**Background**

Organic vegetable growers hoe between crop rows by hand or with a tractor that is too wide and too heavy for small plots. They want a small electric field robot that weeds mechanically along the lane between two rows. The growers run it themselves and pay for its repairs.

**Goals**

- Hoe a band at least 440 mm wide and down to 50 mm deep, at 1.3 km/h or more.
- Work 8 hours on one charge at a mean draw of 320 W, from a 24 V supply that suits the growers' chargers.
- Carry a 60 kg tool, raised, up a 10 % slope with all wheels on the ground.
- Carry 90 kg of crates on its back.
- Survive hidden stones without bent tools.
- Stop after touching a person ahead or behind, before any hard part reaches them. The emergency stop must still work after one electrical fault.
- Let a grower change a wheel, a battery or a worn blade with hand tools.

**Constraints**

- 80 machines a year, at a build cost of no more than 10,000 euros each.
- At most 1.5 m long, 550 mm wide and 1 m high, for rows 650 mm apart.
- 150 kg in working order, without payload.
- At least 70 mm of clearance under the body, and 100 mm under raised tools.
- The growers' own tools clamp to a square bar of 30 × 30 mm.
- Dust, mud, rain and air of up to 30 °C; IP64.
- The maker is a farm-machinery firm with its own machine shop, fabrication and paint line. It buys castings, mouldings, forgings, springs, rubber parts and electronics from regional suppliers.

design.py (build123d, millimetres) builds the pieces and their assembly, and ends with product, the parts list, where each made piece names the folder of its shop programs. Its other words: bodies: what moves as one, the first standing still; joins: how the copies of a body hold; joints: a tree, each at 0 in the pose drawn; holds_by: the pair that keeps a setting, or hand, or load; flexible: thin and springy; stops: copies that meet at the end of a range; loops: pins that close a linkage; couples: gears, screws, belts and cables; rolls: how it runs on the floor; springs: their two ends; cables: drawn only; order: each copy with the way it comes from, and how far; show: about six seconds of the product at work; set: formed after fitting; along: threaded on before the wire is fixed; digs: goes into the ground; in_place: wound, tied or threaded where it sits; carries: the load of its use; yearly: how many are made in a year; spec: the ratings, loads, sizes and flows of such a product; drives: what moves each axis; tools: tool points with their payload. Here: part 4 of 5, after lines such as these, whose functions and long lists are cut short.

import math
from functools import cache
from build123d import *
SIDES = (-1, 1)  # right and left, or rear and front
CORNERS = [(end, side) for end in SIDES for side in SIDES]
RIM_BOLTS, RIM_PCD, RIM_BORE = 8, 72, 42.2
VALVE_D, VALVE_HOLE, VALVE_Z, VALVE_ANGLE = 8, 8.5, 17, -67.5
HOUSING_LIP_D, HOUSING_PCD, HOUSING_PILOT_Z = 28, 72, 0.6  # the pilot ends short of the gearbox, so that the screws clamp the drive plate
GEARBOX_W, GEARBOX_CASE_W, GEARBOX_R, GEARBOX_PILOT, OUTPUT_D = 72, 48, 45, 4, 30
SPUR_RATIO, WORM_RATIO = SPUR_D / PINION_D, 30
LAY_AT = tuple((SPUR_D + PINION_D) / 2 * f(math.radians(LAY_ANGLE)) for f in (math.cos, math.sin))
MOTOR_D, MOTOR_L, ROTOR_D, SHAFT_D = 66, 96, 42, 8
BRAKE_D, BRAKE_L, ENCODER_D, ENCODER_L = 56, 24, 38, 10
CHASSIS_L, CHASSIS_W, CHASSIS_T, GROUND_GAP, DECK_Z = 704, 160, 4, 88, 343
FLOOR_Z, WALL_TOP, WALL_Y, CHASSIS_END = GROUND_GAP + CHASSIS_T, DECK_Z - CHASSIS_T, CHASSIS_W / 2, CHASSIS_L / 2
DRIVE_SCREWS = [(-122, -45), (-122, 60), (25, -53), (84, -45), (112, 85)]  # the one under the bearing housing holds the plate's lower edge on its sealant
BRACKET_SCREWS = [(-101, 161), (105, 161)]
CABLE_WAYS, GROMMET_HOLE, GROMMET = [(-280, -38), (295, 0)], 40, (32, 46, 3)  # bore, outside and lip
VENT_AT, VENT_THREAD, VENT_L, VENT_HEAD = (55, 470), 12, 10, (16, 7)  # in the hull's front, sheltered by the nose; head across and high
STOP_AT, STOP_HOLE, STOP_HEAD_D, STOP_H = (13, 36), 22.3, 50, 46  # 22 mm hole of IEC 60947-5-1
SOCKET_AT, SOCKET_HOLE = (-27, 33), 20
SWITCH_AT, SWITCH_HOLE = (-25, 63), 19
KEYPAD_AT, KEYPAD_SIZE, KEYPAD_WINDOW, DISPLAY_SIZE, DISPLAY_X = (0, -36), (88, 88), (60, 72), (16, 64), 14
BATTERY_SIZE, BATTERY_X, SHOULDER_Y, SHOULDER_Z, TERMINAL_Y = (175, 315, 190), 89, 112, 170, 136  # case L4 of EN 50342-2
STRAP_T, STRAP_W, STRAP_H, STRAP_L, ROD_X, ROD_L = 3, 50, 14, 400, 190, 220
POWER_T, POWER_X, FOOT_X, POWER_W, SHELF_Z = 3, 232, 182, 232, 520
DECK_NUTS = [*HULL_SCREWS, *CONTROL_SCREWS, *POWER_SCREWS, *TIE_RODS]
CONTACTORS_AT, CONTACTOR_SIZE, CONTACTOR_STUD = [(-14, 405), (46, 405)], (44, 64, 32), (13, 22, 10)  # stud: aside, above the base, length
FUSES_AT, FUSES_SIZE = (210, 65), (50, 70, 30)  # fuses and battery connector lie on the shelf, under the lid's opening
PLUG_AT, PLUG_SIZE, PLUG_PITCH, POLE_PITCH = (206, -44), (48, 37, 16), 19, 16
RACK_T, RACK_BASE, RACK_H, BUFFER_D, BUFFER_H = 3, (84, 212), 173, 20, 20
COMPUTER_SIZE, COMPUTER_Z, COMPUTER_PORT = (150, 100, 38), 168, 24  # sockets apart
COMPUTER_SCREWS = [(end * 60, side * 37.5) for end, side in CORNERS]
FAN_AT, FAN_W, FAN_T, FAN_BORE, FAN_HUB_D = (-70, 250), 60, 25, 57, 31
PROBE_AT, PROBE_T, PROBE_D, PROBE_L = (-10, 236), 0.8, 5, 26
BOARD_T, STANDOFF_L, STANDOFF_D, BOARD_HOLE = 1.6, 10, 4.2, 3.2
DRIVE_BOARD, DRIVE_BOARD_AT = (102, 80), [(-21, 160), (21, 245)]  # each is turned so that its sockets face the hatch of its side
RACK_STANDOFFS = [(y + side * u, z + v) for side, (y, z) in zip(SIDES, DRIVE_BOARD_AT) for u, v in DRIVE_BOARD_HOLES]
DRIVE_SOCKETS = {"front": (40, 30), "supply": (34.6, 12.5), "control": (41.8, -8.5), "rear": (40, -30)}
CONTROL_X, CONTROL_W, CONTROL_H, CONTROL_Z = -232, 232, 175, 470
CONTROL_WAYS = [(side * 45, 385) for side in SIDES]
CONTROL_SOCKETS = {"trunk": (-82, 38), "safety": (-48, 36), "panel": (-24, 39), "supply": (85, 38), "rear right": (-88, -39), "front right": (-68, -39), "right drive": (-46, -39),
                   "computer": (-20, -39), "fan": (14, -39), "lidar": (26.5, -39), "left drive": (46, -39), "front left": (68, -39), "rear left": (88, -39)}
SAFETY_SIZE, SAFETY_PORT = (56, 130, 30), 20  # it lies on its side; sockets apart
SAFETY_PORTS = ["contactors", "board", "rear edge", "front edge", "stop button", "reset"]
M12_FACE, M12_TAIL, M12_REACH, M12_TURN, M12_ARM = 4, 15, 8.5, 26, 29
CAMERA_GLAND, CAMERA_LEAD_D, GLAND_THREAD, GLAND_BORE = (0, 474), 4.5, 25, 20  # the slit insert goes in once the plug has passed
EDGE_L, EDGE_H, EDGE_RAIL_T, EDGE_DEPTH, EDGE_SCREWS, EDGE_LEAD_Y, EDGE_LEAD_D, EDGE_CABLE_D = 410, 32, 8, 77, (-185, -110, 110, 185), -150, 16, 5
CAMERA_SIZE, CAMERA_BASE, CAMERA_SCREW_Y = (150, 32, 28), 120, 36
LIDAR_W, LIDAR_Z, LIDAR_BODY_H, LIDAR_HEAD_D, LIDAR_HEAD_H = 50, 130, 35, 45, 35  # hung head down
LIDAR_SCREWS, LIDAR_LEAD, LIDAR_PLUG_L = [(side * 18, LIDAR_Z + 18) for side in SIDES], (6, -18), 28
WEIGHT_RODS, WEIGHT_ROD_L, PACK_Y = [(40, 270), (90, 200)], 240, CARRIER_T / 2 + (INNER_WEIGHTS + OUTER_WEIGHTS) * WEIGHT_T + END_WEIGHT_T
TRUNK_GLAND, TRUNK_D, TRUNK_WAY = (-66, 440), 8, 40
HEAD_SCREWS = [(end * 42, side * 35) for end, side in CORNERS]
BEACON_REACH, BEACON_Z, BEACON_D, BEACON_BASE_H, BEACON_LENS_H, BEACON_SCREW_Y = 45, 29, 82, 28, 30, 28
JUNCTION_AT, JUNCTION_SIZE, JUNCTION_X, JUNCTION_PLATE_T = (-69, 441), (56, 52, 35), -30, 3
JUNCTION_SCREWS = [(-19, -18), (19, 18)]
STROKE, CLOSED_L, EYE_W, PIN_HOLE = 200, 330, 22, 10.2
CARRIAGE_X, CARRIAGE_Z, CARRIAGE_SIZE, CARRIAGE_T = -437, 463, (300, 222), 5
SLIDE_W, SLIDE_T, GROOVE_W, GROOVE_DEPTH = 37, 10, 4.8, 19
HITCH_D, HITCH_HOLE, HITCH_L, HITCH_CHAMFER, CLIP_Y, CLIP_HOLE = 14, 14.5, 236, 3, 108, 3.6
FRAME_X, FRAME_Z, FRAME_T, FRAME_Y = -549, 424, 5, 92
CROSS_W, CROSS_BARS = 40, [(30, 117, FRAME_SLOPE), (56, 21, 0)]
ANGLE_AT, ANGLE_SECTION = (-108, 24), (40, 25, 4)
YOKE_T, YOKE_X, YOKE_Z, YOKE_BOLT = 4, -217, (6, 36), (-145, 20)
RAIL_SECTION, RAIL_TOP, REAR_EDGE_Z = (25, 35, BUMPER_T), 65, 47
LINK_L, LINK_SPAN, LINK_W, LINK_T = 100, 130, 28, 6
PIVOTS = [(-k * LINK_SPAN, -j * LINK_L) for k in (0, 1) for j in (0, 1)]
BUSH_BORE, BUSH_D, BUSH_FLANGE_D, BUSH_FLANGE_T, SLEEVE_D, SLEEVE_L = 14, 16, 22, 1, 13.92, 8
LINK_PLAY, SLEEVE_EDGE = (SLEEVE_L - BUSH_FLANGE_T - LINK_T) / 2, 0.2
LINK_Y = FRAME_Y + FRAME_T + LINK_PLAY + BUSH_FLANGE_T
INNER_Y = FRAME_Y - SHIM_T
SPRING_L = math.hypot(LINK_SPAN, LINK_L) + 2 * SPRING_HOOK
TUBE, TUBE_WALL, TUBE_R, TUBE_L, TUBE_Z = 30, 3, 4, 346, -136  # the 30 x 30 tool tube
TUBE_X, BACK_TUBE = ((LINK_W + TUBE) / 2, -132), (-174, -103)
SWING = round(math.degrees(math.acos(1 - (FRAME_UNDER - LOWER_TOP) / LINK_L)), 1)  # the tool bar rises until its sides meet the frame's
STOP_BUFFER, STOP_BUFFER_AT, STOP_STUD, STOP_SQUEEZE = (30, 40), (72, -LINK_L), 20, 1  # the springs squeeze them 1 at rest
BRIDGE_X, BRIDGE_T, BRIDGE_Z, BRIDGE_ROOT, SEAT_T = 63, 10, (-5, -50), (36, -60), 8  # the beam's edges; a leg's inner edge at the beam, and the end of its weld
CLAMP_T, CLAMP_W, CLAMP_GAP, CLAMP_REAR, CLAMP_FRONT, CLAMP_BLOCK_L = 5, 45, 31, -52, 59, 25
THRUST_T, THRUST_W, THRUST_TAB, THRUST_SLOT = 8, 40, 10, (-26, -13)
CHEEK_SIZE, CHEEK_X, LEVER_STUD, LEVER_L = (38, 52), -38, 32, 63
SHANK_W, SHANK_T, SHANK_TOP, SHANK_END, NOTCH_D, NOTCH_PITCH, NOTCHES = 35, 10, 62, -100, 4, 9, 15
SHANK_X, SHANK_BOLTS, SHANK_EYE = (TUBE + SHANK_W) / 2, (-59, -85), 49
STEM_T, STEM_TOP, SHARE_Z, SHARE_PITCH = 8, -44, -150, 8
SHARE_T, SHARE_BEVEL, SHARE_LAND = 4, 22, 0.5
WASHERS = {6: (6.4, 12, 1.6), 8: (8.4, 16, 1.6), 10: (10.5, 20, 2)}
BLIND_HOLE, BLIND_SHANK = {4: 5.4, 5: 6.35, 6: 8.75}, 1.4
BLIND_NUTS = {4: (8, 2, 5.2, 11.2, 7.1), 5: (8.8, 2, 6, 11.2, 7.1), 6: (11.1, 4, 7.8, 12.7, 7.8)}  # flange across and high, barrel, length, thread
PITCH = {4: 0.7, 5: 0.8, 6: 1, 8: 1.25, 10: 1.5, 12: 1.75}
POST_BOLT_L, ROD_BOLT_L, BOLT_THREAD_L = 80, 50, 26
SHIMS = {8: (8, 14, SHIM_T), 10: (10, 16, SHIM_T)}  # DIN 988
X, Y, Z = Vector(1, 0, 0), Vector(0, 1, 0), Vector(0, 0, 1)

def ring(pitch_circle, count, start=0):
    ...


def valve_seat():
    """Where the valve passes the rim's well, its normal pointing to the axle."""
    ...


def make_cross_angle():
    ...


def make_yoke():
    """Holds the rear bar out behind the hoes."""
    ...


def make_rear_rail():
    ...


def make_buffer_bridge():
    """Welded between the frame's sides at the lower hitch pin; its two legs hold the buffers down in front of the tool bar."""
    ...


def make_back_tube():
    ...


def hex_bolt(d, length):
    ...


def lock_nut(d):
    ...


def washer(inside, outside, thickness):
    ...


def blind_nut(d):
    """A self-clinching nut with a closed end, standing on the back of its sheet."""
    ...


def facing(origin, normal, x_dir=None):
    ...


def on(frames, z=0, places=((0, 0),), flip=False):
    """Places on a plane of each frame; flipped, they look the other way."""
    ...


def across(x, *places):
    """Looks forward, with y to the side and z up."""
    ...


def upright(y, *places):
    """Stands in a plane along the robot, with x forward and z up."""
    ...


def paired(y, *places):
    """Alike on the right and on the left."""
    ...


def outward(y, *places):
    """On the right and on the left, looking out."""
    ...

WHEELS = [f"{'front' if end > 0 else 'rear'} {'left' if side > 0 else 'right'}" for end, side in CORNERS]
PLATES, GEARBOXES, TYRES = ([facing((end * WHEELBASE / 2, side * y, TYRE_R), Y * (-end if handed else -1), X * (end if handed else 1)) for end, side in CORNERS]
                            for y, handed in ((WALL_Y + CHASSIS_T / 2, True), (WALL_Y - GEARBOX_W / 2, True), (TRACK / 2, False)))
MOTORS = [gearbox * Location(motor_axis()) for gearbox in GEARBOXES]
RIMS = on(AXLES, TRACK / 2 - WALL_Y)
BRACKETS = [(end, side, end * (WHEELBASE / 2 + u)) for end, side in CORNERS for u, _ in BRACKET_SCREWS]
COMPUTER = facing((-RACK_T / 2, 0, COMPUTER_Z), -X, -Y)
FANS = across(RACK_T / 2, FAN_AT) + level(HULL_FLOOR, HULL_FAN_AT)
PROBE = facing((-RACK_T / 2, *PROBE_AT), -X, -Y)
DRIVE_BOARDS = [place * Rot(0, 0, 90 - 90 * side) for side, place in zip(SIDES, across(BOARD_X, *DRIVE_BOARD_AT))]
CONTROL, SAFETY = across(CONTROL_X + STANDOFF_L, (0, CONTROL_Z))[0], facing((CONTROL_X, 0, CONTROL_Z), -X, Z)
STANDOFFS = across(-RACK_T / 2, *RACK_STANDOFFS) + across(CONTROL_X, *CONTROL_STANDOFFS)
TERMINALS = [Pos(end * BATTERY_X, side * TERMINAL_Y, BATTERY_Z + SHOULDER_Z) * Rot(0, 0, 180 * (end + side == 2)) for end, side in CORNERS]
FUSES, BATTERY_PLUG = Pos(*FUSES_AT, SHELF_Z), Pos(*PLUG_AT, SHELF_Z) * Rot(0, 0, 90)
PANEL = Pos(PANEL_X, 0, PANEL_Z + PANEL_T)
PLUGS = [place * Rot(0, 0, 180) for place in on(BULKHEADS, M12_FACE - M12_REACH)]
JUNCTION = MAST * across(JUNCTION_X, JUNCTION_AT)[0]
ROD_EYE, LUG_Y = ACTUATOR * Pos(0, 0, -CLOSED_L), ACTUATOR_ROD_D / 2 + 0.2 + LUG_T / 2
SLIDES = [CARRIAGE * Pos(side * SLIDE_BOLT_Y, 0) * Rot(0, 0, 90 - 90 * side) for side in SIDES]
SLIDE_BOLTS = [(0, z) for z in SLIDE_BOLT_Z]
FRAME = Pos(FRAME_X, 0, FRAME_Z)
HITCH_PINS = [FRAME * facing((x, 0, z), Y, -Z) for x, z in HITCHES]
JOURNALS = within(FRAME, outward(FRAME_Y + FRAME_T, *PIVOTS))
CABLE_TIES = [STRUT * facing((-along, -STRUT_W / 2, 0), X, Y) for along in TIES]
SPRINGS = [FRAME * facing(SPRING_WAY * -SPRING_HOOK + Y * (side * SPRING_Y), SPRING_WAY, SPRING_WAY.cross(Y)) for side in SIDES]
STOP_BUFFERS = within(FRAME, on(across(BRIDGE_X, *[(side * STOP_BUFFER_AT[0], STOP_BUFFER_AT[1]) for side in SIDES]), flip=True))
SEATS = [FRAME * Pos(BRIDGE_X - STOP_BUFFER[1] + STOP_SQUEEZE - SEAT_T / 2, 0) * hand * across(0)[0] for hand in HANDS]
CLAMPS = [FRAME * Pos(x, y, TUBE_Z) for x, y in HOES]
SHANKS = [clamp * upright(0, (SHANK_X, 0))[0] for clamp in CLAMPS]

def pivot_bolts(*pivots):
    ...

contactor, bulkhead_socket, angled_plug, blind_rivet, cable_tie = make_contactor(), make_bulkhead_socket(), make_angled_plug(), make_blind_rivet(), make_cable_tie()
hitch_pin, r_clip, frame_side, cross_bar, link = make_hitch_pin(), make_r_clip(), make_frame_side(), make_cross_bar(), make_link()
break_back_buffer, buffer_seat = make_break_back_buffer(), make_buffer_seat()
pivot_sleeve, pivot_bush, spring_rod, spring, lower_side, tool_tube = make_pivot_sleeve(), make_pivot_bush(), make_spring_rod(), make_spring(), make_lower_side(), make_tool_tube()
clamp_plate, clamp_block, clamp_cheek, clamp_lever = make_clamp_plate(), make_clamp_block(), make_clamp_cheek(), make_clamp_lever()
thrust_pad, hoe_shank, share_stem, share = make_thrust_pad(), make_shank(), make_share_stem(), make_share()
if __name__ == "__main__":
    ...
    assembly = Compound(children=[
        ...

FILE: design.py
        *[place * hex_bolt(6, 30) for place in on(SLIDES, -CARRIAGE_T, SLIDE_BOLTS, flip=True)],  # Slide bolt
        *[place * lock_nut(6) for place in on(SLIDES, SLIDE_T + CARRIAGE_T, SLIDE_BOLTS)],  # Slide nut
        *[place * hitch_pin for place in HITCH_PINS],  # Hitch pin
        *[place * Pos(0, 0, side * CLIP_Y) * r_clip for place in HITCH_PINS for side in SIDES],  # R-clip

        *[FRAME * place * frame_side for place in paired(FRAME_Y + FRAME_T / 2)],  # Frame side
        *[FRAME * Pos(x, 0, z) * Rot(0, -slope, 0) * cross_bar for x, z, slope in CROSS_BARS],  # Cross bar
        FRAME * upright(0, ANGLE_AT)[0] * make_cross_angle(),  # Cross angle-1
        FRAME * across(BRIDGE_X)[0] * make_buffer_bridge(),  # Buffer bridge-1
        *[place * break_back_buffer for place in STOP_BUFFERS],  # Break-back buffer
        FRAME * make_yoke(),  # Yoke-1
        FRAME * facing((YOKE_X - RAIL_SECTION[2], 0, RAIL_TOP), Y, X) * make_rear_rail(),  # Rear rail-1
        *[FRAME * place * hex_bolt(8, 25) for place in outward(FRAME_Y + FRAME_T, YOKE_BOLT)],  # Yoke bolt
        *[FRAME * place * washer(*SHIMS[8]) for place in outward(INNER_Y, YOKE_BOLT)],  # Yoke shim
        *[FRAME * place * lock_nut(8) for place in on(outward(INNER_Y - YOKE_T, YOKE_BOLT), flip=True)],  # Yoke nut
        *[FRAME * place * link for place in paired(LINK_Y + LINK_T / 2, PIVOTS[0])],  # Front link
        *[FRAME * place * link for place in paired(LINK_Y + LINK_T / 2, PIVOTS[2])],  # Rear link
        *[place * cable_tie for place in CABLE_TIES],  # Cable tie
        *[FRAME * place * washer(*SHIMS[10]) for place in outward(INNER_Y, PIVOTS[0], PIVOTS[2], PIVOTS[3])],  # Pivot shim
        *[place * pivot_bush for place in on(JOURNALS, LINK_PLAY)],  # Pivot bush
        *[place * pivot_sleeve for place in JOURNALS],  # Pivot sleeve
        *[place * washer(*WASHERS[10]) for place in on(JOURNALS, SLEEVE_L)],  # Pivot washer
        *[place * hex_bolt(10, 30) for place in pivot_bolts(PIVOTS[0], PIVOTS[1], PIVOTS[3])],  # Pivot bolt
        *[place * hex_bolt(10, 35) for place in pivot_bolts(PIVOTS[2])],  # Yoke pivot bolt
        *[FRAME * place * lock_nut(10) for y, pivot in ((FRAME_Y, PIVOTS[1]), (INNER_Y - YOKE_T, PIVOTS[2])) for place in on(outward(y, pivot), flip=True)],  # Pivot nut
        *[FRAME * place * spring_rod for place in upright(0, PIVOTS[0], PIVOTS[3])],  # Spring rod
        *[place * spring for place in SPRINGS],  # Spring
        *[FRAME * place * lower_side for place in paired(FRAME_Y + FRAME_T / 2)],  # Lower side
        *[FRAME * Pos(x, 0, TUBE_Z) * tool_tube for x in TUBE_X],  # Tool tube
        FRAME * Pos(BACK_TUBE[0], 0, BACK_TUBE[1]) * make_back_tube(),  # Back tube-1
        *[place * buffer_seat for place in SEATS],  # Buffer seat

        *[place * Pos(0, 0, side * (CLAMP_GAP + CLAMP_T) / 2) * clamp_plate for place in CLAMPS for side in SIDES],  # Clamp plate
        *[place * Pos(CLAMP_REAR, 0) * clamp_block for place in CLAMPS],  # Clamp block
        *[place * cheek * clamp_cheek for place in CLAMPS for cheek in paired((CLAMP_W + CLAMP_T) / 2, (CHEEK_X, 0))],  # Clamp cheek
        *[place * across(-TUBE / 2 - THRUST_T)[0] * thrust_pad for place in CLAMPS],  # Thrust pad
        *[place * facing((-TUBE / 2 - THRUST_T - LEVER_STUD, 0, 0), -X, -Z) * clamp_lever for place in CLAMPS],  # Clamp lever
        *[place * hoe_shank for place in SHANKS],  # Shank
        *[place * share_stem for place in on(SHANKS, SHANK_T / 2)],  # Share stem
        *[place * Pos(SHANK_X, 0, SHARE_Z) * Rot(0, SHARE_PITCH, 0) * Pos(0, 0, -SHARE_T) * share for place in CLAMPS],  # Share
        *[place * hex_bolt(10, 35) for place in on(SHANKS, SHANK_T / 2 + STEM_T, [(0, z) for z in SHANK_BOLTS])],  # Share bolt
        *[place * lock_nut(10) for place in on(SHANKS, -SHANK_T / 2, [(0, z) for z in SHANK_BOLTS], flip=True)],  # Share nut
    ])


# ---------------------------------------------------------------- the product

WHITE, GREEN, BLACK, RED, ZINC = "#e9e7e0 paint", "#2e9e3a paint", "#1c1c1e paint", "#c01c22 paint", "zinc steel"
PLATE, STRONG_PLATE, SHEET, STAINLESS = "mild steel S235", "structural steel S355", "steel DC01", "stainless steel 304"
GEARMOTOR = "DC motor 24 V 110 W with 120:1 worm and spur gearbox, 6.7 W spring brake and Hall encoder"
CONTACT_EDGE = "contact edge 32 x 77 x 410 on aluminium rail with steel slot nuts, monitored by its 8k2 end resistor, 24 V"
MAIN_SWITCH = "key switch 19 mm, off, on and spring-return reset, 30 V 10 A, IP65"
BAY_FAN = "axial fan 60 x 60 x 25, 12 V 1.8 W, 38 m3/h, closed corners"
LINKS = (("Front link", 1), ("Rear link", 3))  # and the first of each one's bushes
IDLE_LINKS = {"left front link": (0, 1), "right rear link": (-LINK_SPAN, -1), "left rear link": (-LINK_SPAN, 1)}
LIFT_ACTUATOR = "linear actuator 24 V 60 W, 1500 N, 200 mm stroke, self-locking, with limit switches and Hall counter"


def made(material, finish, *names):
    return {name: {"folder": name.lower().replace(" ", "_"), "material": material, "finish": finish} for name in names}


def standard(designation, *names):
    return {name: {"bought": designation, **({"finish": ZINC} if designation.startswith("ISO") else {})} for name in names}


def unit(name, material, finish, grams, threads=()):
    return {"bought": name, "material": material, "finish": finish, "grams": grams, **({"threads": list(threads)} if threads else {})}


def thread(d, start, end, pitch=None, male=False):
    return {"male": male, "d": d, "pitch": pitch or PITCH[d], "from": list(start), "to": list(end)}


def tapped(d, places, start, end):
    return [thread(d, (u, v, start), (u, v, end)) for u, v in places]


def blind_nuts(d, *names):
    bore_thread = thread(d, (0, 0, -BLIND_SHANK), (0, 0, round(BLIND_NUTS[d][4] - BLIND_SHANK, 1)))
    return {name: unit(f"self-clinching blind nut M{d}, closed end, stainless", "stainless steel 303", "stainless steel", round(blind_nut(d).volume * 0.0079, 1), [bore_thread]) for name in names}


def shank_bolt(length, grams):
    """What it carries bears on its plain shank."""
    return unit(f"hexagon bolt ISO4014 M10 x {length}, 8.8, zinc-plated", "bolt steel 23MnB4", ZINC, grams, [thread(10, (0, 0, BOLT_THREAD_L - length), (0, 0, -length), male=True)])


def copies(name, *numbers):
    return [f"{name}-{number}" for number in numbers]


def every(name, count):
    return copies(name, *range(1, count + 1))


def nth(k, *kinds):
    """The copies of the k-th of several like groups; a kind is a name, or a name and how many a group has."""
    return [f"{name}-{k * count + j + 1}" for name, count in (kind if isinstance(kind, tuple) else (kind, 1) for kind in kinds) for j in range(count)]


def on_rack(name):
    """One copy for each standoff of the rack."""
    return every(name, len(RACK_STANDOFFS))


def on_bracket(name):
    """One copy for each standoff of the control bracket."""
    return every(name, len(STANDOFFS))[len(RACK_STANDOFFS):]


def joined(how, base, *others):
    return [[other, base, how] for other in others]


def point(frame, *local):
    return [round(c, 2) for c in (frame * Pos(*local)).position]


def put(what, way=None, travel=0):
    names = [what] if isinstance(what, str) else list(what)
    return {"put": names, **({"from": [round(c, 4) for c in way], "travel": travel} if way is not None else {})}


def led(what, *moves):
    return {"put": [what] if isinstance(what, str) else list(what), "path": [list(move) for move in moves]}


def group(name, *steps):
    return {"group": name, "steps": list(steps)}


def clinched(sheet, nuts, back, way, travel):
    """Nuts are pressed into the back of a sheet before it goes in."""
    return [group(f"{sheet} with nuts", put(sheet), put(nuts, back, 20)), put(f"@{sheet} with nuts", way, travel)]


def contact_edge(k, way, travel):
    """The cord grip is bonded to the back of the rail before the edge goes on."""
    return [group(f"edge {k + 1}", put(nth(k, "Edge rail", "Edge rubber")), put(nth(k, "Edge cord grip"), -way, 20)), put(f"@edge {k + 1}", way, travel)]


def from_both_sides(name, count, travel):
    """The first half of the copies from the right, the second from the left."""
    return [put(nth(k, (name, count)), Y * side, travel) for k, side in enumerate(SIDES)]


def cable(d, colour, *route):
    """A route is points, each on the frame or on the body last named."""
    bodies, points, body = [], [], "frame"
    for station in route:
        if isinstance(station, str):
            body = station
        else:
            bodies.append(body)
            points.append(Vector(*station))
    ways = [after - before for before, after in zip([points[0], *points], [*points[1:], points[-1]])]
    return {"d": d, "finish": f"{colour} rubber", "through": [[name, [round(c, 1) for c in p], [round(c, 2) for c in way.normalized()]] for name, p, way in zip(bodies, points, ways)]}


def wheel_bodies(k):
    return {f"{WHEELS[k]} wheel": nth(k, "Axle", ("Key", 2), ("Bearing inner ring", 2), "Seal sleeve", "Hub", "Wheel washer", "Wheel nut", ("Rim half", 2), "Tyre", "Valve", ("Rim screw", RIM_BOLTS), "Gearbox output"),
            f"{WHEELS[k]} layshaft": nth(k, "Gearbox layshaft"),
            f"{WHEELS[k]} rotor": nth(k, "Motor rotor", "Gearbox worm")}


def wheel_joints(k):
    axes = {"wheel": (point(TYRES[k], 0, 0, 0), [0, 1, 0]), "layshaft": (point(GEARBOXES[k], *LAY_AT, 0), [0, 1, 0]), "rotor": (point(MOTORS[k], 0, 0, 0), [0, 0, 1])}
    return [{"name": f"{WHEELS[k]} {part}", "type": "hinge", "on": "frame", "moves": f"{WHEELS[k]} {part}", "at": at, "axis": axis} for part, (at, axis) in axes.items()]


def wheel_couples(k):
    """A rear gearmotor is a front one turned about, so its rotor runs the other way."""
    return [{"follows": f"{WHEELS[k]} layshaft", "drive": f"{WHEELS[k]} wheel", "ratio": -SPUR_RATIO, "between": nth(k, "Gearbox layshaft", "Gearbox output"), "unit": True},
            {"follows": f"{WHEELS[k]} rotor", "drive": f"{WHEELS[k]} layshaft", "ratio": WORM_RATIO * CORNERS[k][0], "between": nth(k, "Gearbox worm", "Gearbox layshaft"), "unit": True}]


def wheel_joins(k):
    housing, axle, plate, tyre = nth(k, "Bearing housing", "Axle", "Drive plate", "Tyre")
    return [*joined("press", housing, *nth(k, "Shaft seal")), *joined("press", axle, *nth(k, ("Bearing inner ring", 2))),
            *joined("glue", plate, housing, *nth(k % 2, "Chassis side")),  # metal to metal on flange sealant, as are the housing screws' heads: it seals and the screws hold
            *joined("glue", tyre, *nth(k, "Valve"))]


def drive_module(k):
    out = Y * CORNERS[k][1]
    (inner, outer), (tail_key, hub_key) = zip(nth(k, ("Bearing inner ring", 2)), nth(k, ("Bearing outer ring", 2))), nth(k, ("Key", 2))
    gearmotor = nth(k, "Gearbox housing", "Gearbox output", "Gearbox layshaft", "Gearbox worm", "Motor stator", "Motor rotor", "Motor brake", "Motor encoder")
    return [group(f"{WHEELS[k]} drive",
                  put(nth(k, "Bearing housing")), put(nth(k, "Shaft seal"), -out, 70),
                  group(f"{WHEELS[k]} axle", put(nth(k, "Axle")), put(inner, -out, 90), put(outer, out, 80)), put(f"@{WHEELS[k]} axle", -out, 120),
                  put(nth(k, "Seal sleeve"), out, 70), put([tail_key, hub_key], Z, 50), put(nth(k, "Drive plate"), -out, 80), put(gearmotor, -out, 90),
                  put(nth(k, ("Housing screw", 4)), out, 130)),
            put(f"@{WHEELS[k]} drive", out, 150), put(nth(k, ("Plate screw", len(DRIVE_SCREWS))), out, 130)]


def wheel_fitting(k):
    """Rim and hub are screwed together on the bench, and then the tube is inflated. The wheel goes on and off whole, by its centre nut."""
    out, (inner, outer), name = Y * CORNERS[k][1], nth(k, ("Rim half", 2)), f"{WHEELS[k]} wheel"
    inward = Vector(point(RIMS[k], 0, 0, VALVE_Z)) - Vector(point(RIMS[k] * Location(valve_seat()), 0, 0, 0))
    return [group(name, put(outer), led(nth(k, "Valve"), inward.normalized() * 6, out * 40), put(nth(k, "Tyre"), -out, 110), put(inner, -out, 70),
                  put(nth(k, "Hub"), -out, 80), put(nth(k, ("Rim screw", RIM_BOLTS)), out, 80)),
            put(f"@{name}", out, 140), put(nth(k, "Wheel washer"), out, 80), put(nth(k, "Wheel nut"), out, 80)]


def guard_fitting(k):
    """Each arm is welded to its foot, screwed to the wall and then takes the bar."""
    out, pairs = Y * CORNERS[k][1], zip(nth(k, ("Guard foot", 2)), nth(k, ("Guard bracket", 2)))
    return [*[step for foot, arm in pairs for step in (group(f"{arm} with foot", put(foot), put(arm, out, 20)), put(f"@{arm} with foot", out, 180))],
            *[put(nth(k, kind), out, 180) for kind in (("Bracket screw", 2), "Guard bar", ("Guard washer", 2), ("Guard bolt", 2))]]


def link_fitting(k, name, first):
    """A link gets its two bushes, and is hung beside the frames."""
    out = Y * SIDES[k]
    return [group(f"{name} {k + 1}", put(nth(k, name)), put(link_bushes(k, first), -out, 20)), led(f"@{name} {k + 1}", out * 10, Z * 250)]


def hoe_welds(k):
    block = nth(k, "Clamp block")[0]
    return [*joined("weld", block, *nth(k, ("Clamp plate", 2), ("Clamp cheek", 2))), [*nth(k, "Share stem", "Share"), "weld"]]


def hoe_fitting(k):
    (low, high), (right, left) = nth(k, ("Clamp plate", 2)), nth(k, ("Clamp cheek", 2))
    return [group(f"clamp {k + 1}", put(nth(k, "Clamp block")), put(low, -Z, 30), put(nth(k, "Thrust pad"), Z, 40), put(high, Z, 30), put(right, -Y, 30), put(left, Y, 30)),
            led(f"@clamp {k + 1}", -X * 80, -Z * 60), led(nth(k, "Clamp lever"), -X * 45, -Z * 200),
            group(f"hoe {k + 1}", put(nth(k, "Share")), put(nth(k, "Share stem"), Z, 30), put(nth(k, "Shank"), Y, 120), put(nth(k, ("Share bolt", 2)), -Y, 120), put(nth(k, ("Share nut", 2)), Y, 120)),
            put(f"@hoe {k + 1}", -Z, 140)]


def riser(end, k):
    """The k-th way down through the front or rear grommet, and along under the deck toward the rack."""
    (x, y), (u, v) = CABLE_WAYS[end > 0], [*ring(22, 8), *ring(6, 2, 90)][k]
    low = WALL_TOP - 23 - 0.5 * u * end
    return [(x + u, y + v, DECK_Z + 14), (x + u, y + v, DECK_Z - 4), (x + u - end * 26, 0.75 * y + 1.3 * v, low), (end * 200, 1.6 * v, low)]


def under_deck(k, x):
    """The k-th cable of the rear grommet, further forward."""
    _, y, z = riser(-1, k)[-1]
    return [(-110, y, z), (x, y, z)]


def from_control(socket, k, place):
    """From a socket in the control board's lower row, back through one of the bracket's grommets and down the k-th way into the chassis."""
    (u, v), (a, b) = CONTROL_SOCKETS[socket], ring(18, 5)[place]
    (y, z), down = CONTROL_WAYS[u > 0], riser(-1, k)
    past_fan = [(down[0][0] + 4, down[0][1] + 22, z - 2)] * (u > 0)
    return [point(CONTROL, u, v, BOARD_T + 6), point(CONTROL, u, v - 2, 20), point(CONTROL, (u + y + a) / 2, v - 22 + b / 2, 32),
            (CONTROL_X + 22, y + a, z + b), (CONTROL_X - 3, y + a, z + b), (CONTROL_X - 24, 0.8 * (y + a), z - 2 + b / 2), *past_fan, *down]


def over_bracket(socket):
    """Over the control bracket from behind, into a socket of the board's upper row."""
    u, v = CONTROL_SOCKETS[socket]
    return [point(CONTROL, u, v + rise, out) for rise, out in ((26, -22), (29, 8), (16, 26), (2, 20), (0, BOARD_T + 6))]


def safety(port):
    """Down into a socket of the safety controller."""
    y, top = (SAFETY_PORTS.index(port) - (len(SAFETY_PORTS) - 1) / 2) * SAFETY_PORT, SAFETY_SIZE[0] / 2 + 3
    return [point(SAFETY, top + rise, y, SAFETY_SIZE[2] / 2 + out) for rise, out in ((24, 14), (14, 2), (0, 0))]


def beside_batteries(side, z):
    """Along the hull's wall, from the rear to the front."""
    return [(x, side * y, z) for x, y in ((-236, 136), (-196, 163), (-160, 180), (-120, 183), (120, 183), (178, 178), (226, 148))]


def drive(side, socket, aside=0):
    """Round the edge of a drive board into a socket, from ahead."""
    edge, v = DRIVE_BOARD[0] / 2, DRIVE_SOCKETS[socket][1] + aside
    return [point(DRIVE_BOARDS[side > 0], edge + u, v, z) for u, z in ((-12, 45), (16, 38), (29, 22), (17, 7), (-2, 6))]


def to_drive(side, socket, aside=0):
    """Down from under the deck to a drive board."""
    _, y, z = drive(side, socket, aside)[0]
    return [(84, 0.4 * y, 292), (80, 0.5 * y, z + 18), *drive(side, socket, aside)]


def computer(k):
    """Down behind the rack and round into one of the computer's three sockets."""
    end = COMPUTER_SIZE[0] / 2
    return [(-62, -40, 290 + 5 * k), *[point(COMPUTER, end + u, COMPUTER_PORT * k + v, z) for u, v, z in ((-12, 50, 54), (18, 18, 42), (25, 3, 24), (12, 0, 15), (3, 0, 15))]]


def wheel_cables(k):
    """The motor's twin lead, and one lead to its brake and encoder."""
    (end, side), (x, y, foot) = CORNERS[k], point(MOTORS[k], 0, 0, 0)
    socket, way, top = "front" if end > 0 else "rear", (5, 3, 7, 1)[k], foot + MOTOR_L + BRAKE_L
    over = [(70, y, 286), (36, y, 304), (-50, y, 304), (-86, y, 276)] if end < 0 else [(82, y, (drive(side, socket)[0][2] + foot + MOTOR_L - 20) / 2)]
    along = [*under_deck(way, 70), (x - 46, 0.8 * y, top + 8)] if end > 0 else [(x - 40, 0.6 * y, top + 10)]
    return [cable(6, "black", *drive(side, socket)[::-1], *over, *[(x - end * (MOTOR_D / 2 + u), y, foot + MOTOR_L - 12) for u in (14, 0)]),
            cable(5, "grey", *from_control(WHEELS[k], way, 2 * (side < 0) + (end > 0))[:-1 if end < 0 else None], *along, (x - ENCODER_D / 2, y, top + 2.5))]


def stud(k, side, rise=0, out=0):
    """The top of one of a contactor's two studs."""
    (y, z), (aside, above, length) = CONTACTORS_AT[k], CONTACTOR_STUD
    return POWER_X + above + out, y + side * aside, z + CONTACTOR_SIZE[1] / 2 + length + rise


def by_web(*points):
    """Points ahead of the power bracket's web."""
    return [(POWER_X + x, y, z) for x, y, z in points]


def fuse(u, v):
    """A terminal in the fuse block's side; no lead crosses the fuses."""
    return point(FUSES, u, v, 11)


def to_fuses(u, z):
    """Along the hull's left wall, and up to the end of the fuse block."""
    x, y, top = fuse(u, FUSES_SIZE[1] / 2)
    return [*beside_batteries(1, z)[:4], (60, 183, z + 20), (x - 24, 180, z + 76), (x - 2, y + 44, top - 4), (x, y + 14, top), (x, y, top)]


def pole(k, reach):
    """A lead of the battery connector: the plug's end lies toward the right, the socket's toward the fuses."""
    return point(BATTERY_PLUG, reach, k * POLE_PITCH / 2, PLUG_SIZE[2] / 2)


def plug_lead(k, out=0):
    return point(PLUGS[k], M12_ARM + out, 0, M12_TURN)


def below_junction(k):
    """Out of one of the junction box's entries, and round toward the post."""
    x, y, z = point(JUNCTION, 13 * k, -JUNCTION_SIZE[1] / 2 - 6, 12)
    return [(x, y, z), (x - 3, y + 2, z - 22), (x - 17, y + 8, z - 30 - 4 * k), (x - 27, -44 + 4 * k, z - 6)]


def link_bushes(k, first):
    return copies("Pivot bush", 4 * k + first, 4 * k + first + 1)


def pivot_parts(*numbers):
    return [name for kind in ("Pivot sleeve", "Pivot washer") for name in copies(kind, *numbers)]


product = {
    "name": "Oz 440 weeding robot",
    "yearly": 80,
    "pieces": {
        **made(PLATE, WHITE, "Chassis pan", "Chassis side", "Chassis deck", "Bay frame", "Nut bar",
               "Front plate", "Nose spacer", "Bumper", "Hood bracket", "Hood tab", "Lidar guard", "Weight carrier", "Inner weight", "Outer weight", "End weight"),
        **made("aluminium 5052-H32", WHITE, "Hull floor", "Hull side", "Hull front", "Hull rear", "Hull rim", "Upper nut bar", "Floor stiffener", "Lid boss", "Battery tray", "Lid", "Lid rail", "Lid brow", "Brow cheek"),
        **made(SHEET, WHITE, "Hood"),
        **made(PLATE, GREEN, "Mast", "Lower mast tube", "Upper mast tube", "Post", "Junction plate", "Carriage plate", "Actuator lug", "Hitch ear", "Keeper",
               "Frame side", "Cross bar", "Cross angle", "Yoke", "Rear rail", "Lower side", "Tool tube", "Back tube", "Buffer seat"),
        **{name: made(PLATE, GREEN, "Link")["Link"] for name, _ in LINKS}, **made(STRONG_PLATE, GREEN, "Buffer bridge"),
        **made(PLATE, GREEN, "Head tray", "Beacon bracket", "Beacon shelf"), **made(SHEET, GREEN, "Hatch"),
        **made(STRONG_PLATE, WHITE, "Drive plate"), **made(STRONG_PLATE, BLACK, "Guard foot", "Guard bracket", "Shank", "Share stem"), **made("steel C45", BLACK, "Hub"),
        **made(PLATE, BLACK, "Guard bar", "Spring rod", "Clamp plate", "Clamp block", "Clamp cheek"),
        **made(SHEET, RED, "Rim half"), **made("alloy steel 42CrMo4", ZINC, "Pivot sleeve"),
        **made(PLATE, ZINC, "Bearing housing", "Actuator spacer", "Lower mast sleeve", "Upper mast sleeve", "Battery strap"),
        **made(STAINLESS, "stainless steel", "Seal sleeve", "Thrust pad"),
        **made("steel C45", ZINC, "Axle", "Hitch pin"),
        **made("wear steel 450 HB", "steel", "Share"),
        **made("spring steel", "#4a4c50 paint", "Spring"),
        **made("aluminium 5052-H32", "aluminium", "Rack base", "Rack wall", "Power bracket", "Control bracket", "Panel", "Camera bracket"), **made("aluminium 5052-H32", BLACK, "Rating plate"),
        **made("acetal (POM)", "#2e9e3a plastic", "Slide"),
        **made("foam", "black rubber", "Hatch gasket", "Lid gasket", "Panel gasket"),
        **made("rubber EPDM", "black rubber", "Battery pad", "Hood trim"),
        **made("FR4", "#17602e plastic", "Drive board", "Control board"),

        # Every screw that has no lock nut has a locking patch on its thread. The wheel nuts and pivot bolts are drawn to 35 N m, the clamp levers by hand.
        **standard("ISO4762 M4x8", "Probe screw"), **standard("ISO4762 M4x10", "Ear screw", "Safety screw"), **standard("ISO4762 M4x25", "Socket screw"), **standard("ISO4762 M4x35", "Fan screw"), **standard("ISO4762 M5x10", "Camera bracket screw"),
        **standard("ISO4762 M6x12", "Rim screw", "Hull screw"), **standard("ISO4762 M6x14", "Plate screw", "Power bracket screw", "Control bracket screw"), **standard("ISO4762 M6x20", "Bracket screw"),
        **standard("ISO4762 M6x25", "Nose screw", "Nose top screw"), **standard("ISO4762 M6x30", "Lidar guard screw"), **standard("ISO4762 M8x25", "Housing screw"),
        **standard("ISO7045 M3x6", "Board screw"), **standard("ISO7380 M4x12", "Panel screw", "Junction screw"),
        **standard("ISO7380 M4x10", "Computer screw", "Camera screw", "Head screw"), **standard("ISO10642 M4x12", "Lidar screw"),
        **standard("ISO7380 M5x10", "Hood screw", "Cheek screw", "Edge screw"), **standard("ISO7380 M5x12", "Hatch screw", "Beacon screw"),
        **standard("ISO7380 M6x10", "Buffer screw"), **standard("ISO7380 M6x12", "Floor screw"), **standard("ISO7380 M6x16", "Lid screw"),
        **standard("ISO4017 M6x12", "Guard bolt"), **standard("ISO4017 M6x30", "Slide bolt"), **standard("ISO4017 M8x12", "Terminal bolt"),
        **standard("ISO4017 M8x25", "Yoke bolt"), **standard("ISO4017 M8x45", "Upper mast bolt"), **standard("ISO4017 M8x50", "Lower mast bolt"),
        **standard("ISO4017 M10x30", "Pivot bolt"), **standard("ISO4017 M10x35", "Yoke pivot bolt", "Share bolt"),
        "Post bolt": shank_bolt(POST_BOLT_L, 59), "Rod bolt": shank_bolt(ROD_BOLT_L, 41),
        **standard("ISO7040 M6", "Slide nut", "Tie rod nut"), **standard("ISO7040 M8", "Yoke nut"), **standard("ISO7040 M10", "Actuator nut", "Pivot nut", "Share nut", "Weight nut"), **standard("ISO7040 M12", "Wheel nut"),
        **standard("ISO7089 M6", "Guard washer"), **standard("ISO7089 M8", "Mast washer"), **standard("ISO7089 M10", "Post washer", "Pivot washer", "Weight washer"),
        **blind_nuts(4, "Panel nut"), **blind_nuts(5, "Hatch nut", "Hood nut", "Cheek nut", "Camera nut"), **blind_nuts(6, "Side nut", "Pan nut", "Deck nut", "Nose nut"),
        **standard("CLINCH M4", "Ear nut", "Shelf nut", "Safety nut", "Fan nut", "Probe nut"), **standard(f"STANDOFF M3x{STANDOFF_L}", "Standoff"),
        **standard(f"ROD M6x{ROD_L}", "Tie rod"), **standard(f"ROD M10x{WEIGHT_ROD_L}", "Weight rod"), **standard("DIN315 M6", "Wing nut"), **standard("BEARING 6004", "Bearing inner ring", "Bearing outer ring"),

        "Lid washer": unit("large washer ISO7093 M6, stainless", STAINLESS, "stainless steel", 2.8),
        "Wheel washer": unit("heavy washer DIN7349 13 x 30 x 6, zinc-plated", PLATE, ZINC, 27),
        **{name: unit("spacer ring 5.3 x 9 x 2, stainless", STAINLESS, "stainless steel", 0.7) for name in ("Hatch ring", "Panel ring")},
        "Yoke shim": unit("shim ring 8 x 14 x 1, steel, DIN 988", SHEET, "steel", 0.8),
        "Pivot shim": unit("shim ring 10 x 16 x 1, steel, DIN 988", SHEET, "steel", 1),
        "Plate rivet": {**unit("closed-end pop rivet 3 x 10, aluminium", "aluminium 5052-H32", "aluminium", 0.4), "set": True},
        "Cable tie": {**unit("cable tie 4.8 x 200, nylon, UV-stabilised, 220 N", "PA6", "black plastic", 1), "flexible": True},
        "Floor seal": unit("bonded seal M6, 6.7 x 11 x 1, nitrile, 400 bar", PLATE, ZINC, 0.4),
        "Key": unit("parallel key DIN6885 A 6 x 6 x 25, steel C45", "steel C45", "steel", 6.7),
        "Shaft seal": unit("rotary shaft seal 25 x 37 x 7, type AS, nbr", "rubber NBR", "black rubber", 7),
        "Pivot bush": unit("flanged plain bush 14 x 16 x 7, flange 22, plastic", "acetal (POM)", "dark grey plastic", 0.8),
        "R-clip": {**unit("R-clip 3.2 mm, for 12 to 16 mm pin, DIN11024, zinc-plated", "spring steel", ZINC, 8.9), "flexible": True},
        "Clamp lever": unit("clamping lever with M8 x 32 stud and 63 mm handle", "zinc", BLACK, 88, [thread(8, (0, 0, 0), (0, 0, -LEVER_STUD), male=True)]),
        "Rubber buffer": unit("rubber buffer mount 20 x 20 M6, two tapped holes", "rubber", "black rubber", 16, [*tapped(6, [(0, 0)], 0, 8), *tapped(6, [(0, 0)], BUFFER_H, BUFFER_H - 8)]),
        "Break-back buffer": unit("rubber stop buffer 30 x 40, 70 Shore A, chloroprene, with one stud M8 x 20", "rubber", "black rubber", 55, [thread(8, (0, 0, 0), (0, 0, -STOP_STUD), male=True)]),
        "Grommet": unit("open rubber grommet, 40 mm hole, 32 mm bore", "rubber", "black rubber", 7),
        "Nose grommet": unit("open rubber grommet, 26 mm hole, 20 mm bore", "rubber", "black rubber", 3),
        **{name: unit(f"cable gland M25 x 1.5 for leads with plugs, with a slit insert for {lead:g} mm, IP66, polyamide", "PA6", "black plastic", 20, [thread(GLAND_THREAD, (0, 0, 0), (0, 0, -11), 1.5, True)])
           for name, lead in (("Camera gland", CAMERA_LEAD_D), ("Cable gland", TRUNK_D))},
        "Gland nut": unit("gland lock nut M25 x 1.5, polyamide", "PA6", "black plastic", 3, [thread(GLAND_THREAD, (0, 0, 0), (0, 0, 6), 1.5)]),
        "Vent": unit("pressure vent M12 x 1.5 with PTFE membrane and O-ring, 4 l/min at 70 mbar, IP68", "PA6", "black plastic", 2, [thread(VENT_THREAD, (0, 0, 0), (0, 0, -VENT_L), 1.5, True)]),
        "Vent nut": unit("gland lock nut M12 x 1.5, polyamide", "PA6", "black plastic", 1, [thread(VENT_THREAD, (0, 0, 0), (0, 0, 5), 1.5)]),
        "Bulkhead socket": unit("circular connector M12 A, 4 pins, panel, front mount, with leads, 250 V, 4 A, IP67", "brass C360", "nickel", 21,
                                [thread(16, (0, 0, 0), (0, 0, -M12_TAIL), 1.5, True), thread(12, (0, 0, M12_FACE), (0, 0, M12_FACE - M12_REACH - 0.5), 1)]),
        "Bulkhead nut": unit("panel nut M16 x 1.5", "brass C360", "nickel", 2.8, [thread(16, (0, 0, 0), (0, 0, 3), 1.5)]),
        "Nose plug": unit("circular cable plug M12 A, 4 pins, angled, 250 V, 4 A, IP67", "PA6", "black plastic", 23, [thread(12, (0, 0, M12_REACH), (0, 0, 0), 1, True)]),
        "Tyre": unit("chevron-lug tyre 4.00-4 with inner tube", "rubber", "#2b2a28 rubber", 2000),
        "Valve": unit("bent tyre valve TR87", "brass C360", "black rubber", 12),
        "Gearbox housing": unit(GEARMOTOR, "aluminium A380", "aluminium", 1150, [hole for side in SIDES for hole in tapped(8, ring(HOUSING_PCD, 4, 45), side * GEARBOX_W / 2, side * (GEARBOX_W / 2 - 14))]),
        "Gearbox output": unit(GEARMOTOR, "case-hardening steel 16MnCr5", "steel", 550),
        "Gearbox layshaft": unit(GEARMOTOR, "phosphor bronze", "brass", 190),
        "Gearbox worm": unit(GEARMOTOR, "case-hardening steel 16MnCr5", "steel", 70),
        "Motor stator": unit(GEARMOTOR, PLATE, BLACK, 1000),
        "Motor rotor": unit(GEARMOTOR, PLATE, "copper", 650),
        "Motor brake": unit(GEARMOTOR, PLATE, ZINC, 360),
        "Motor encoder": unit(GEARMOTOR, "PA6", "black plastic", 30),
        "Actuator housing": unit(LIFT_ACTUATOR, "aluminium A380", BLACK, 1100),
        "Actuator case screw": unit(LIFT_ACTUATOR, STAINLESS, "stainless steel", 0.6),
        "Actuator tube": unit(LIFT_ACTUATOR, "aluminium 6063-T6", "aluminium", 200),
        "Actuator rod": unit(LIFT_ACTUATOR, STAINLESS, "stainless steel", 400),

        "Battery": unit("LiFePO4 battery 12.8 V 100 Ah, case L4 with two handles, with protection board and thermistor", "ABS", "dark grey plastic", 13000, tapped(8, [(0, side * TERMINAL_Y) for side in SIDES], SHOULDER_Z, SHOULDER_Z - 14)),
        "Cable lug": unit("tubular cable lug 16 mm2, M8", "copper", "copper", 14),
        "Contactor": unit("contactor 24 V 80 A with mirror contact, coil 6 W", "PBT-GF30", "black plastic", 350),
        "Precharge resistor": unit("wirewound resistor 22 ohm, aluminium-housed, 25 W in short pulses", "aluminium 6063-T6", "aluminium", 16),
        "Safety controller": unit("safety controller 24 V 3 W, two channels, PL d, with inputs for stop button, two 8k2 edges, reset and feedback, and 6 A outputs", "PA6", "#e3b81c plastic", 280),
        "Fan frame": unit(BAY_FAN, "PBT-GF30", "black plastic", 38),
        "Fan rotor": unit(BAY_FAN, "PBT-GF30", "dark grey plastic", 26),
        "Heat probe": unit("1-Wire temperature probe DS18B20 in an M4 ring lug, two leads, 5 V", "copper", "nickel", 3),
        "Fuse block": unit("fuse block 32 V with a 50 A main fuse, blade fuses and negative bus", "PC", "dark grey plastic", 150),
        "Battery socket": unit("two-pole battery connector pair 50 A", "PC", "#c01c22 plastic", 40),
        "Battery plug": unit("two-pole battery connector pair 50 A", "PC", "#c01c22 plastic", 40),
        "Computer": unit("fanless vehicle computer 12 V 20 W, for air of -40 to 70 C", "aluminium 6063-T6", BLACK, 900, tapped(4, COMPUTER_SCREWS, 0, 8)),
        "Camera": unit("stereo camera 5 V 2 W, USB, IP65", "aluminium 6063-T6", BLACK, 220, tapped(4, [(side * CAMERA_SCREW_Y, 0) for side in SIDES], 0, 8)),
        "Lidar body": unit("planar lidar 12 V 4 W, IP67", "aluminium A380", "dark grey paint", 130,
                           [*[thread(4, (0, y, z - LIDAR_Z), (8, y, z - LIDAR_Z)) for y, z in LIDAR_SCREWS], thread(8, (*LIDAR_LEAD, LIDAR_BODY_H), (*LIDAR_LEAD, LIDAR_BODY_H + 6), 1, True)]),
        "Lidar plug": unit("circular cable socket M8, 4 pins, straight, 30 V, 3 A, IP67", "PA6", "black plastic", 6, [thread(8, (0, 0, 0), (0, 0, 5), 1)]),
        "Lidar head": unit("planar lidar 12 V 4 W, IP67", "PC", "black plastic", 50),
        "Edge rail": unit(CONTACT_EDGE, "aluminium 6063-T6", "aluminium", 160, tapped(5, [(y, 0) for y in EDGE_SCREWS], 0, EDGE_RAIL_T - 1)),
        "Edge rubber": unit(CONTACT_EDGE, "rubber EPDM", "#4a4c50 rubber", 260),
        "Edge cord grip": unit("rubber cord grip for a 5 mm lead, bonded", "rubber EPDM", "black rubber", 3),
        "Stop button body": unit("emergency stop button 22 mm, two NC contacts 24 V 3 A, turn to release", "PA6", "dark grey plastic", 45, [thread(22, (0, 0, 0), (0, 0, -16), 1, True)]),
        "Stop button head": unit("emergency stop button 22 mm, two NC contacts 24 V 3 A, turn to release", "PA6", "#d8202a plastic", 25),
        "Stop button nut": unit("panel nut M22 x 1", "PA6", "black plastic", 3, [thread(22, (0, 0, 0), (0, 0, 6), 1)]),
        "Charge socket": unit("capped charge socket 30 V 25 A, two poles, IP67", "PA6", "black plastic", 30, [thread(SOCKET_HOLE, (0, 0, 0), (0, 0, -14), 1, True)]),
        "Charge socket nut": unit("panel nut M20 x 1", "PA6", "black plastic", 2, [thread(SOCKET_HOLE, (0, 0, 0), (0, 0, 4), 1)]),
        "Main switch body": unit(MAIN_SWITCH, "zinc", "chrome", 40, [thread(SWITCH_HOLE, (0, 0, 0), (0, 0, -14), 1, True)]),
        "Main switch key": unit(MAIN_SWITCH, "brass C360", "black plastic", 15),
        "Main switch nut": unit("panel nut M19 x 1", "brass C360", "nickel", 3, [thread(SWITCH_HOLE, (0, 0, 0), (0, 0, 3), 1)]),
        "Keypad": unit("membrane keypad with display 5 V 1 W, self-adhesive, IP65", "PC", "#d5d8d6 plastic", 70),
        "Display": unit("membrane keypad with display 5 V 1 W, self-adhesive, IP65", "PC", "#2f3a36 plastic", 5),
        "Head box": unit("inertial and radio unit 12 V 3 W in an IP66 case", "PC", "#dfe2e0 plastic", 95, tapped(4, HEAD_SCREWS, 0, 9)),
        "Head box lid": unit("inertial and radio unit 12 V 3 W in an IP66 case", "PC", "#eef0ee plastic", 45),
        "Head module": unit("inertial and radio unit 12 V 3 W in an IP66 case", "FR4", "#17602e plastic", 50),
        "Beacon base": unit("amber LED beacon 24 V 3 W, IP65", "ABS", "black plastic", 90, tapped(5, [(0, side * BEACON_SCREW_Y) for side in SIDES], 0, 12)),
        "Beacon lens": unit("amber LED beacon 24 V 3 W, IP65", "PC", "#f26a10 plastic", 45),
        "Junction box": unit("junction box IP66 with four-pole socket and plug", "PC", "#c4c8c8 plastic", 90, tapped(4, JUNCTION_SCREWS, 0, 10)),
        "Tool plug": unit("junction box IP66 with four-pole socket and plug", "zinc", "chrome", 45),
    },
    "bodies": {
        "frame": ["Chassis pan-1"],
        **{name: parts for k in range(4) for name, parts in wheel_bodies(k).items()},
        "carriage": ["Carriage plate-1", "Actuator rod-1", "Rod bolt-1", "Actuator nut-2", *every("Actuator lug", 2), *every("Hitch ear", 4), *every("Slide", 2), *every("Keeper", 2),
                     *every("Slide bolt", 6), *every("Slide nut", 6), *every("Hitch pin", 2), *every("R-clip", 4), *every("Frame side", 2), *every("Cross bar", 2), "Cross angle-1",
                     "Buffer bridge-1", *every("Break-back buffer", 2), "Yoke-1", "Rear rail-1", *every("Yoke bolt", 2), *every("Yoke nut", 2), *every("Yoke shim", 2), *every("Cable tie", 2), "Edge rail-2", "Edge rubber-2", "Edge cord grip-2", *nth(1, ("Edge screw", 4)),
                     "Spring rod-1", *every("Spring", 2), *pivot_parts(1, 3, 5, 7), *copies("Pivot bolt", 1, 4), *every("Yoke pivot bolt", 2), *copies("Pivot nut", 3, 4), *copies("Pivot shim", 1, 2, 4, 5)],
        **{f"{hand} {name.lower()}": [*nth(k, name), *link_bushes(k, first)] for name, first in LINKS for k, hand in enumerate(("right", "left"))},
        "tool bar": [*every("Lower side", 2), *every("Tool tube", 2), "Back tube-1", *every("Buffer seat", 2), "Spring rod-2", *pivot_parts(2, 4, 6, 8), *copies("Pivot bolt", 2, 3, 5, 6), *copies("Pivot nut", 1, 2), *copies("Pivot shim", 3, 6),
                     *[name for k in range(3) for name in nth(k, ("Clamp plate", 2), "Clamp block", ("Clamp cheek", 2), "Thrust pad", "Clamp lever", "Shank", "Share stem", "Share", ("Share bolt", 2), ("Share nut", 2))]],
    },
    "joins": [  # welds are MAG on steel and TIG on aluminium, continuous wherever water would get in
        *joined("weld", "Chassis pan-1", *every("Chassis side", 2), *every("Bay frame", 2), "Chassis deck-1", "Nut bar-1"),
        *[[side, other, "weld"] for k in range(2) for side in nth(k, "Chassis side") for other in ("Chassis deck-1", *nth(k, "Bay frame"))],
        *joined("weld", "Chassis deck-1", *every("Bay frame", 2)),
        # Clinch nuts and standoffs hold by a knurl and an undercut that the sheet flows into; they are drawn at the size of the hole
        *[join for k in range(2) for sheet, nuts in (("Chassis side", ("Side nut", 2 * len(DRIVE_SCREWS + BRACKET_SCREWS))), ("Bay frame", ("Hatch nut", 4))) for join in joined("press", *nth(k, sheet, nuts))],
        *joined("press", "Chassis pan-1", *every("Pan nut", 6)), *joined("press", "Chassis deck-1", *every("Deck nut", len(DECK_NUTS)), *nth(1, ("Fan nut", 4))),
        *joined("press", "Power bracket-1", *every("Ear nut", 6), *every("Shelf nut", 4)), *joined("press", "Front plate-1", *every("Camera nut", 2)), *joined("press", "Hood bracket-1", *every("Hood nut", 2)),
        *[[*nth(k, "Cheek nut", "Hood tab"), "press"] for k in range(2)],
        *[[*nth(k, "Hatch gasket", "Bay frame"), "glue"] for k in range(2)],
        ["Hull floor-1", "Chassis deck-1", "glue"],  # a bead of flange sealant round the deck's edge keeps the two metals dry: it seals and the screws hold
        *[join for k in range(4) for join in wheel_joins(k)],
        ["Rack wall-1", "Rack base-1", "weld"], *joined("press", "Rack wall-1", *on_rack("Standoff"), *nth(0, ("Fan nut", 4)), "Probe nut-1"),
        *joined("press", "Control bracket-1", *on_bracket("Standoff"), *every("Safety nut", 2)),
        *[[*nth(k, "Guard bracket", "Guard foot"), "weld"] for k in range(len(BRACKETS))],
        *joined("weld", "Hull floor-1", *every("Hull side", 2), "Hull front-1", "Hull rear-1", *every("Floor stiffener", 2), "Battery tray-1"),
        *joined("weld", "Hull rim-1", *every("Hull side", 2), "Hull front-1", "Hull rear-1", *every("Lid boss", 4)),
        *[join for wall in ("Hull front-1", "Hull rear-1") for join in joined("weld", wall, *every("Hull side", 2))], *joined("weld", "Upper nut bar-1", "Hull rear-1", *every("Hull side", 2)),
        *joined("press", "Hull front-1", *every("Nose nut", 2)), *joined("press", "Hull rim-1", *every("Panel nut", 4)),
        *joined("glue", "Hull rim-1", "Lid gasket-1"), ["Battery pad-1", "Battery tray-1", "glue"], ["Keypad-1", "Panel-1", "glue"],
        *joined("weld", "Lid-1", *every("Lid rail", 2), "Lid brow-1", *every("Brow cheek", 2)), *joined("weld", "Lid brow-1", *every("Brow cheek", 2)),
        *joined("weld", "Front plate-1", *every("Nose spacer", 8), "Bumper-1", "Hood bracket-1", *every("Hood tab", 2), "Weight carrier-1"), ["Hood trim-1", "Front plate-1", "glue"],
        *[[*nth(k, "Edge cord grip", "Edge rail"), "glue"] for k in range(2)],
        *joined("weld", "Mast-1", "Lower mast tube-1", "Upper mast tube-1", "Post-1"), *joined("weld", "Post-1", "Head tray-1", "Junction plate-1"),
        *joined("weld", "Beacon bracket-1", "Head tray-1", "Beacon shelf-1"),
        *joined("weld", "Carriage plate-1", *every("Actuator lug", 2), *every("Hitch ear", 4)),
        *[join for side in every("Frame side", 2) for join in joined("weld", side, *every("Cross bar", 2), "Cross angle-1", "Buffer bridge-1")], ["Rear rail-1", "Yoke-1", "weld"],
        *joined("tie", "Frame side-1", *every("Cable tie", 2)),
        # The bushes are sold oversize for a reamed H7 eye and close to their nominal sizes in it, as drawn
        *[join for k in range(2) for name, first in LINKS for join in joined("press", *nth(k, name), *link_bushes(k, first))],
        *[join for side in every("Lower side", 2) for join in joined("weld", side, *every("Tool tube", 2), "Back tube-1")],
        *[join for k in range(2) for join in joined("weld", *nth(k, "Buffer seat", "Lower side"), "Tool tube-1")],
        *[join for k in range(3) for join in hoe_welds(k)],
    ],
    "joints": [
        *[joint for k in range(4) for joint in wheel_joints(k)],
        {"name": "lift", "type": "slide", "on": "frame", "moves": "carriage", "at": point(ROD_EYE, 0, 0, 0), "axis": [0, 0, -1], "range": [0, STROKE]},
        {"name": "break-back", "type": "hinge", "on": "carriage", "moves": "right front link", "at": point(FRAME, 0, -LINK_Y, 0), "axis": [0, 1, 0], "range": [0, SWING], "holds_by": "load"},
        {"name": "tool bar", "type": "hinge", "on": "right front link", "moves": "tool bar", "at": point(FRAME, 0, -LINK_Y, -LINK_L), "axis": [0, 1, 0]},
        *[{"name": name, "type": "hinge", "on": "carriage", "moves": name, "at": point(FRAME, x, side * LINK_Y, 0), "axis": [0, 1, 0]} for name, (x, side) in IDLE_LINKS.items()],
    ],
    "loops": [{"between": [name, "tool bar"], "at": point(FRAME, x, side * LINK_Y, -LINK_L), "axis": [0, 1, 0]} for name, (x, side) in IDLE_LINKS.items()],
    # The actuator's own limit switches stop the lift just short of these two stops
    "stops": [{"joint": "lift", "at": 0, "between": ["Actuator rod-1", "Actuator housing-1"]}, {"joint": "lift", "at": STROKE, "between": ["Actuator rod-1", "Actuator tube-1"]},
              {"joint": "break-back", "at": 0, "between": ["Buffer seat-1", "Break-back buffer-1"]}, {"joint": "break-back", "at": SWING, "between": ["Lower side-1", "Frame side-1"]}],
    "springs": [{"copy": name, "from": ["carriage", point(place, 0, 0, 0)], "to": ["tool bar", point(place, 0, 0, SPRING_L)]} for name, place in zip(every("Spring", 2), SPRINGS)],
    "couples": [couple for k in range(4) for couple in wheel_couples(k)],
    "drives": [*[{"joint": f"{WHEELS[k]} wheel", "by": nth(k, "Motor stator", "Motor rotor"), "rated": 30, "peak": 70, "speed": 150, "brake": True} for k in range(4)],
               {"joint": "lift", "by": ["Actuator housing-1", "Actuator rod-1"], "rated": 1500, "peak": 2000, "speed": 12, "brake": True}],
    "tools": [{"on": "Tool tube-2", "at": point(FRAME, TUBE_X[1], 0, TUBE_Z), "payload_kg": 60}],
    "rolls": {"along": [1, 0, 0], "wheels": [[f"{WHEELS[k]} wheel", *nth(k, "Tyre")] for k in range(4)]},
    "digs": [name for k in range(3) for name in nth(k, "Share", "Share stem", "Shank", ("Share bolt", 2), ("Share nut", 2))],
    "carries": [{"on": ["Lid-1"], "newtons": 900}],
    "spec": {"grams": 150000, "volts": 24, "watts": 320, "ip": 64, "run_hours": 8, "size": [1400, 490, 868],
             "loads": [{"on": "Tool tube-2", "newtons": 600}, {"on": "Share-1", "newtons": 730, "way": [-1, 0, 0]}, {"on": "Bumper-1", "newtons": 860, "way": [-1, 0, 0]}]},  # payload, a stone, the tyres' full push
    # Rails. Battery, 25.6 V, two blocks in series, 50 A main fuse: the fuse block, and the charge socket through 25 A, which works with the key out.
    # Drive, 25.6 V behind two contactors in series, 2 x 26 A peak on 6 mm2: two drive boards; each bridge feeds one wheel motor, 6 A rated and 13 A peak, on 2.5 mm2.
    # The first contactor charges the boards' 2720 uF through 22 ohm; the second closes 0.3 s later.
    # Logic, 25.6 V through 10 A and the key switch, 6.7 A at most: the control board, which switches the beacon (0.13 A), and the safety controller with both coils (0.25 A each).
    # 12 V, two converters of 2 A: one for the computer (1.7 A, which feeds the camera by USB), one for lidar (0.35 A), head unit (0.25 A) and two fans (0.15 A each). 5 V, 2 A: controller, encoders, thermometers and keypad.
    # Safe, 25.6 V from the safety controller: the lift bridge (2.5 A rated, 3.5 A peak) and the four brakes (0.28 A each to pull, half of that to hold), both on the control board.
    # The trunk carries the lift and its counter, the beacon, the head unit and the rear edge.
    # The safety controller watches both contacts of the stop button, each edge's end resistor and the contactors' mirror contacts, each on a lead of its own.
    # A stop or a fault opens both contactors and the safe rail, and takes away the forward and reverse permits, which shorts the motors; only the key's reset starts again.
    # While an edge is pressed, holding the key at reset permits the way off it, and no other. Without the tool frame a plug with an 8k2 resistor takes the rear edge's place.
    # The computer keeps to 110 mm/s in reverse and while the lidar sees anything in the next 0.6 m of the lane. On damp soil an edge then stops the robot in 9, and from the full 406 mm/s in up to 37;
    # in mud that makes 44, within the 55 by which both edges lead every hard part, but in mud on a 10 % downhill 58, which is too far.
    # The controller ramps the wheels' speed at 0.2 m/s2, so that the front wheels stay down as it starts with a heavy tool. With one raised it keeps the nose downhill, and climbs tail first.
    # At the rated 290 W of loss on a day of 30 C the rack's air reaches 65 C and the hull's 51 C. The controller cuts the drives' current back from 65 C at the probe or 50 C on its own board.
    "cables": [
        cable(8, "black", point(TERMINALS[1], 32, 0, 4.5), (0, TERMINAL_Y, 528), point(TERMINALS[3], 32, 0, 4.5)),
        cable(8, "red", point(TERMINALS[2], 32, 0, 4.5), (160, -137, 525), (188, -129, 527), pole(1, -66), pole(1, -58)),
        cable(8, "black", point(TERMINALS[0], 32, 0, 4.5), (-15, -144, 526), (40, -158, 526), (130, -158, 526), (176, -156, 526), (206, -139, 528), pole(-1, -68), pole(-1, -58)),
        cable(7, "red", pole(1, 24), pole(1, 40), fuse(-12, -35)),
        cable(7, "black", pole(-1, 24), pole(-1, 34), fuse(12, -43), fuse(12, -35)),
        cable(6, "red", fuse(25, -24), fuse(35, -24), *by_web((34, 26, 522), (38, -8, 494)), stud(0, -1, 20, 5), stud(0, -1)),
        cable(6, "red", stud(0, 1), stud(0, 1, 10), *by_web((22, 16, 472)), stud(1, -1, 10), stud(1, -1)),
        cable(3, "grey", stud(1, -1, -3, 2), *by_web((36, 42, 448), (36, 84, 448), (18, 99, 436), (11, 99, 419))),
        cable(3, "grey", stud(1, 1, -3), *by_web((21, 74, 444), (14, 87, 434), (11, 89, 419))),
        *[cable(5, "red", stud(1, 1), *by_web((30, 59 + 4 * side, 468), (54, 50 + 4 * side, 462), (66, 22 + 4 * side, 420)), *riser(1, k), (130, 6 + 3 * side, 320), *to_drive(side, "supply", -3.6)) for side, k in zip(SIDES, (1, 3))],
        *[cable(5, "black", fuse(25, 6 * side), fuse(35, 6 * side), *by_web((44, 54 + 6 * side, 520), (54 + 4 * side, 14, 482), (58 + 6 * side, -12, 420)), *riser(1, k), (130, 3 * side - 6, 320), *to_drive(side, "supply", 3.6)) for side, k in zip(SIDES, (5, 7))],
        cable(6, "black", *to_fuses(-17, 436)[::-1], (-288, 100, 452), (-318, 64, 494), point(PANEL, *SWITCH_AT, -36)),
        cable(6, "black", point(PANEL, SWITCH_AT[0], SWITCH_AT[1] + 5, -36), (-312, 76, 508), (-286, 86, 508), *over_bracket("supply")),
        cable(3, "grey", point(PANEL, SWITCH_AT[0] + 5, SWITCH_AT[1], -36), (-308, 60, 514), (-286, 54, 510), *safety("reset")),
        cable(5, "grey", point(PANEL, *STOP_AT, -48), (-283, 33, 500), (-288, 16, 492), (-282, 12, 514), *safety("stop button")),
        cable(5, "grey", *safety("contactors")[::-1], (-278, -66, 510), (-268, -112, 450), *beside_batteries(-1, 420), *by_web((44, -112, 384), (62, -58, 380), (50, -26, 386), (32, -14, 390))),
        cable(4, "grey", *by_web((32, -6, 385), (42, -2, 385), (48, 16, 385), (42, 34, 385), (32, 38, 385))),
        cable(6, "grey", *safety("board")[:0:-1], *over_bracket("safety")[1:]),
        cable(5, "grey", point(PANEL, *KEYPAD_AT, -14), (-290, -34, 538), (-272, -28, 532), *over_bracket("panel")),
        cable(7, "black", point(PANEL, *SOCKET_AT, -24), (-316, 38, 490), (-280, 90, 436), *to_fuses(17, 420)),
        *[lead for k in range(4) for lead in wheel_cables(k)],
        *[cable(4, "grey", *from_control(f"{hand} drive", k, 4), *under_deck(k, 40), *to_drive(side, "control")) for hand, side, k in zip(("right", "left"), SIDES, (6, 2))],
        cable(5, "black", *from_control("computer", 9, 0), (-110, -8, 314), *computer(1)),
        cable(3, "black", *from_control("fan", 4, 2), *under_deck(4, -40), (4, -50, 304), point(FANS[0], 0, FAN_W / 2, FAN_T / 2)),
        cable(3, "black", point(FANS[0], 6, FAN_W / 2, FAN_T / 2), (10, -56, 298), (-6, -24, 298), *[point(PROBE, 0, PROBE_L + v, PROBE_D / 2) for v in (14, 0)]),  # that lead's third core and its ground go on to the probe
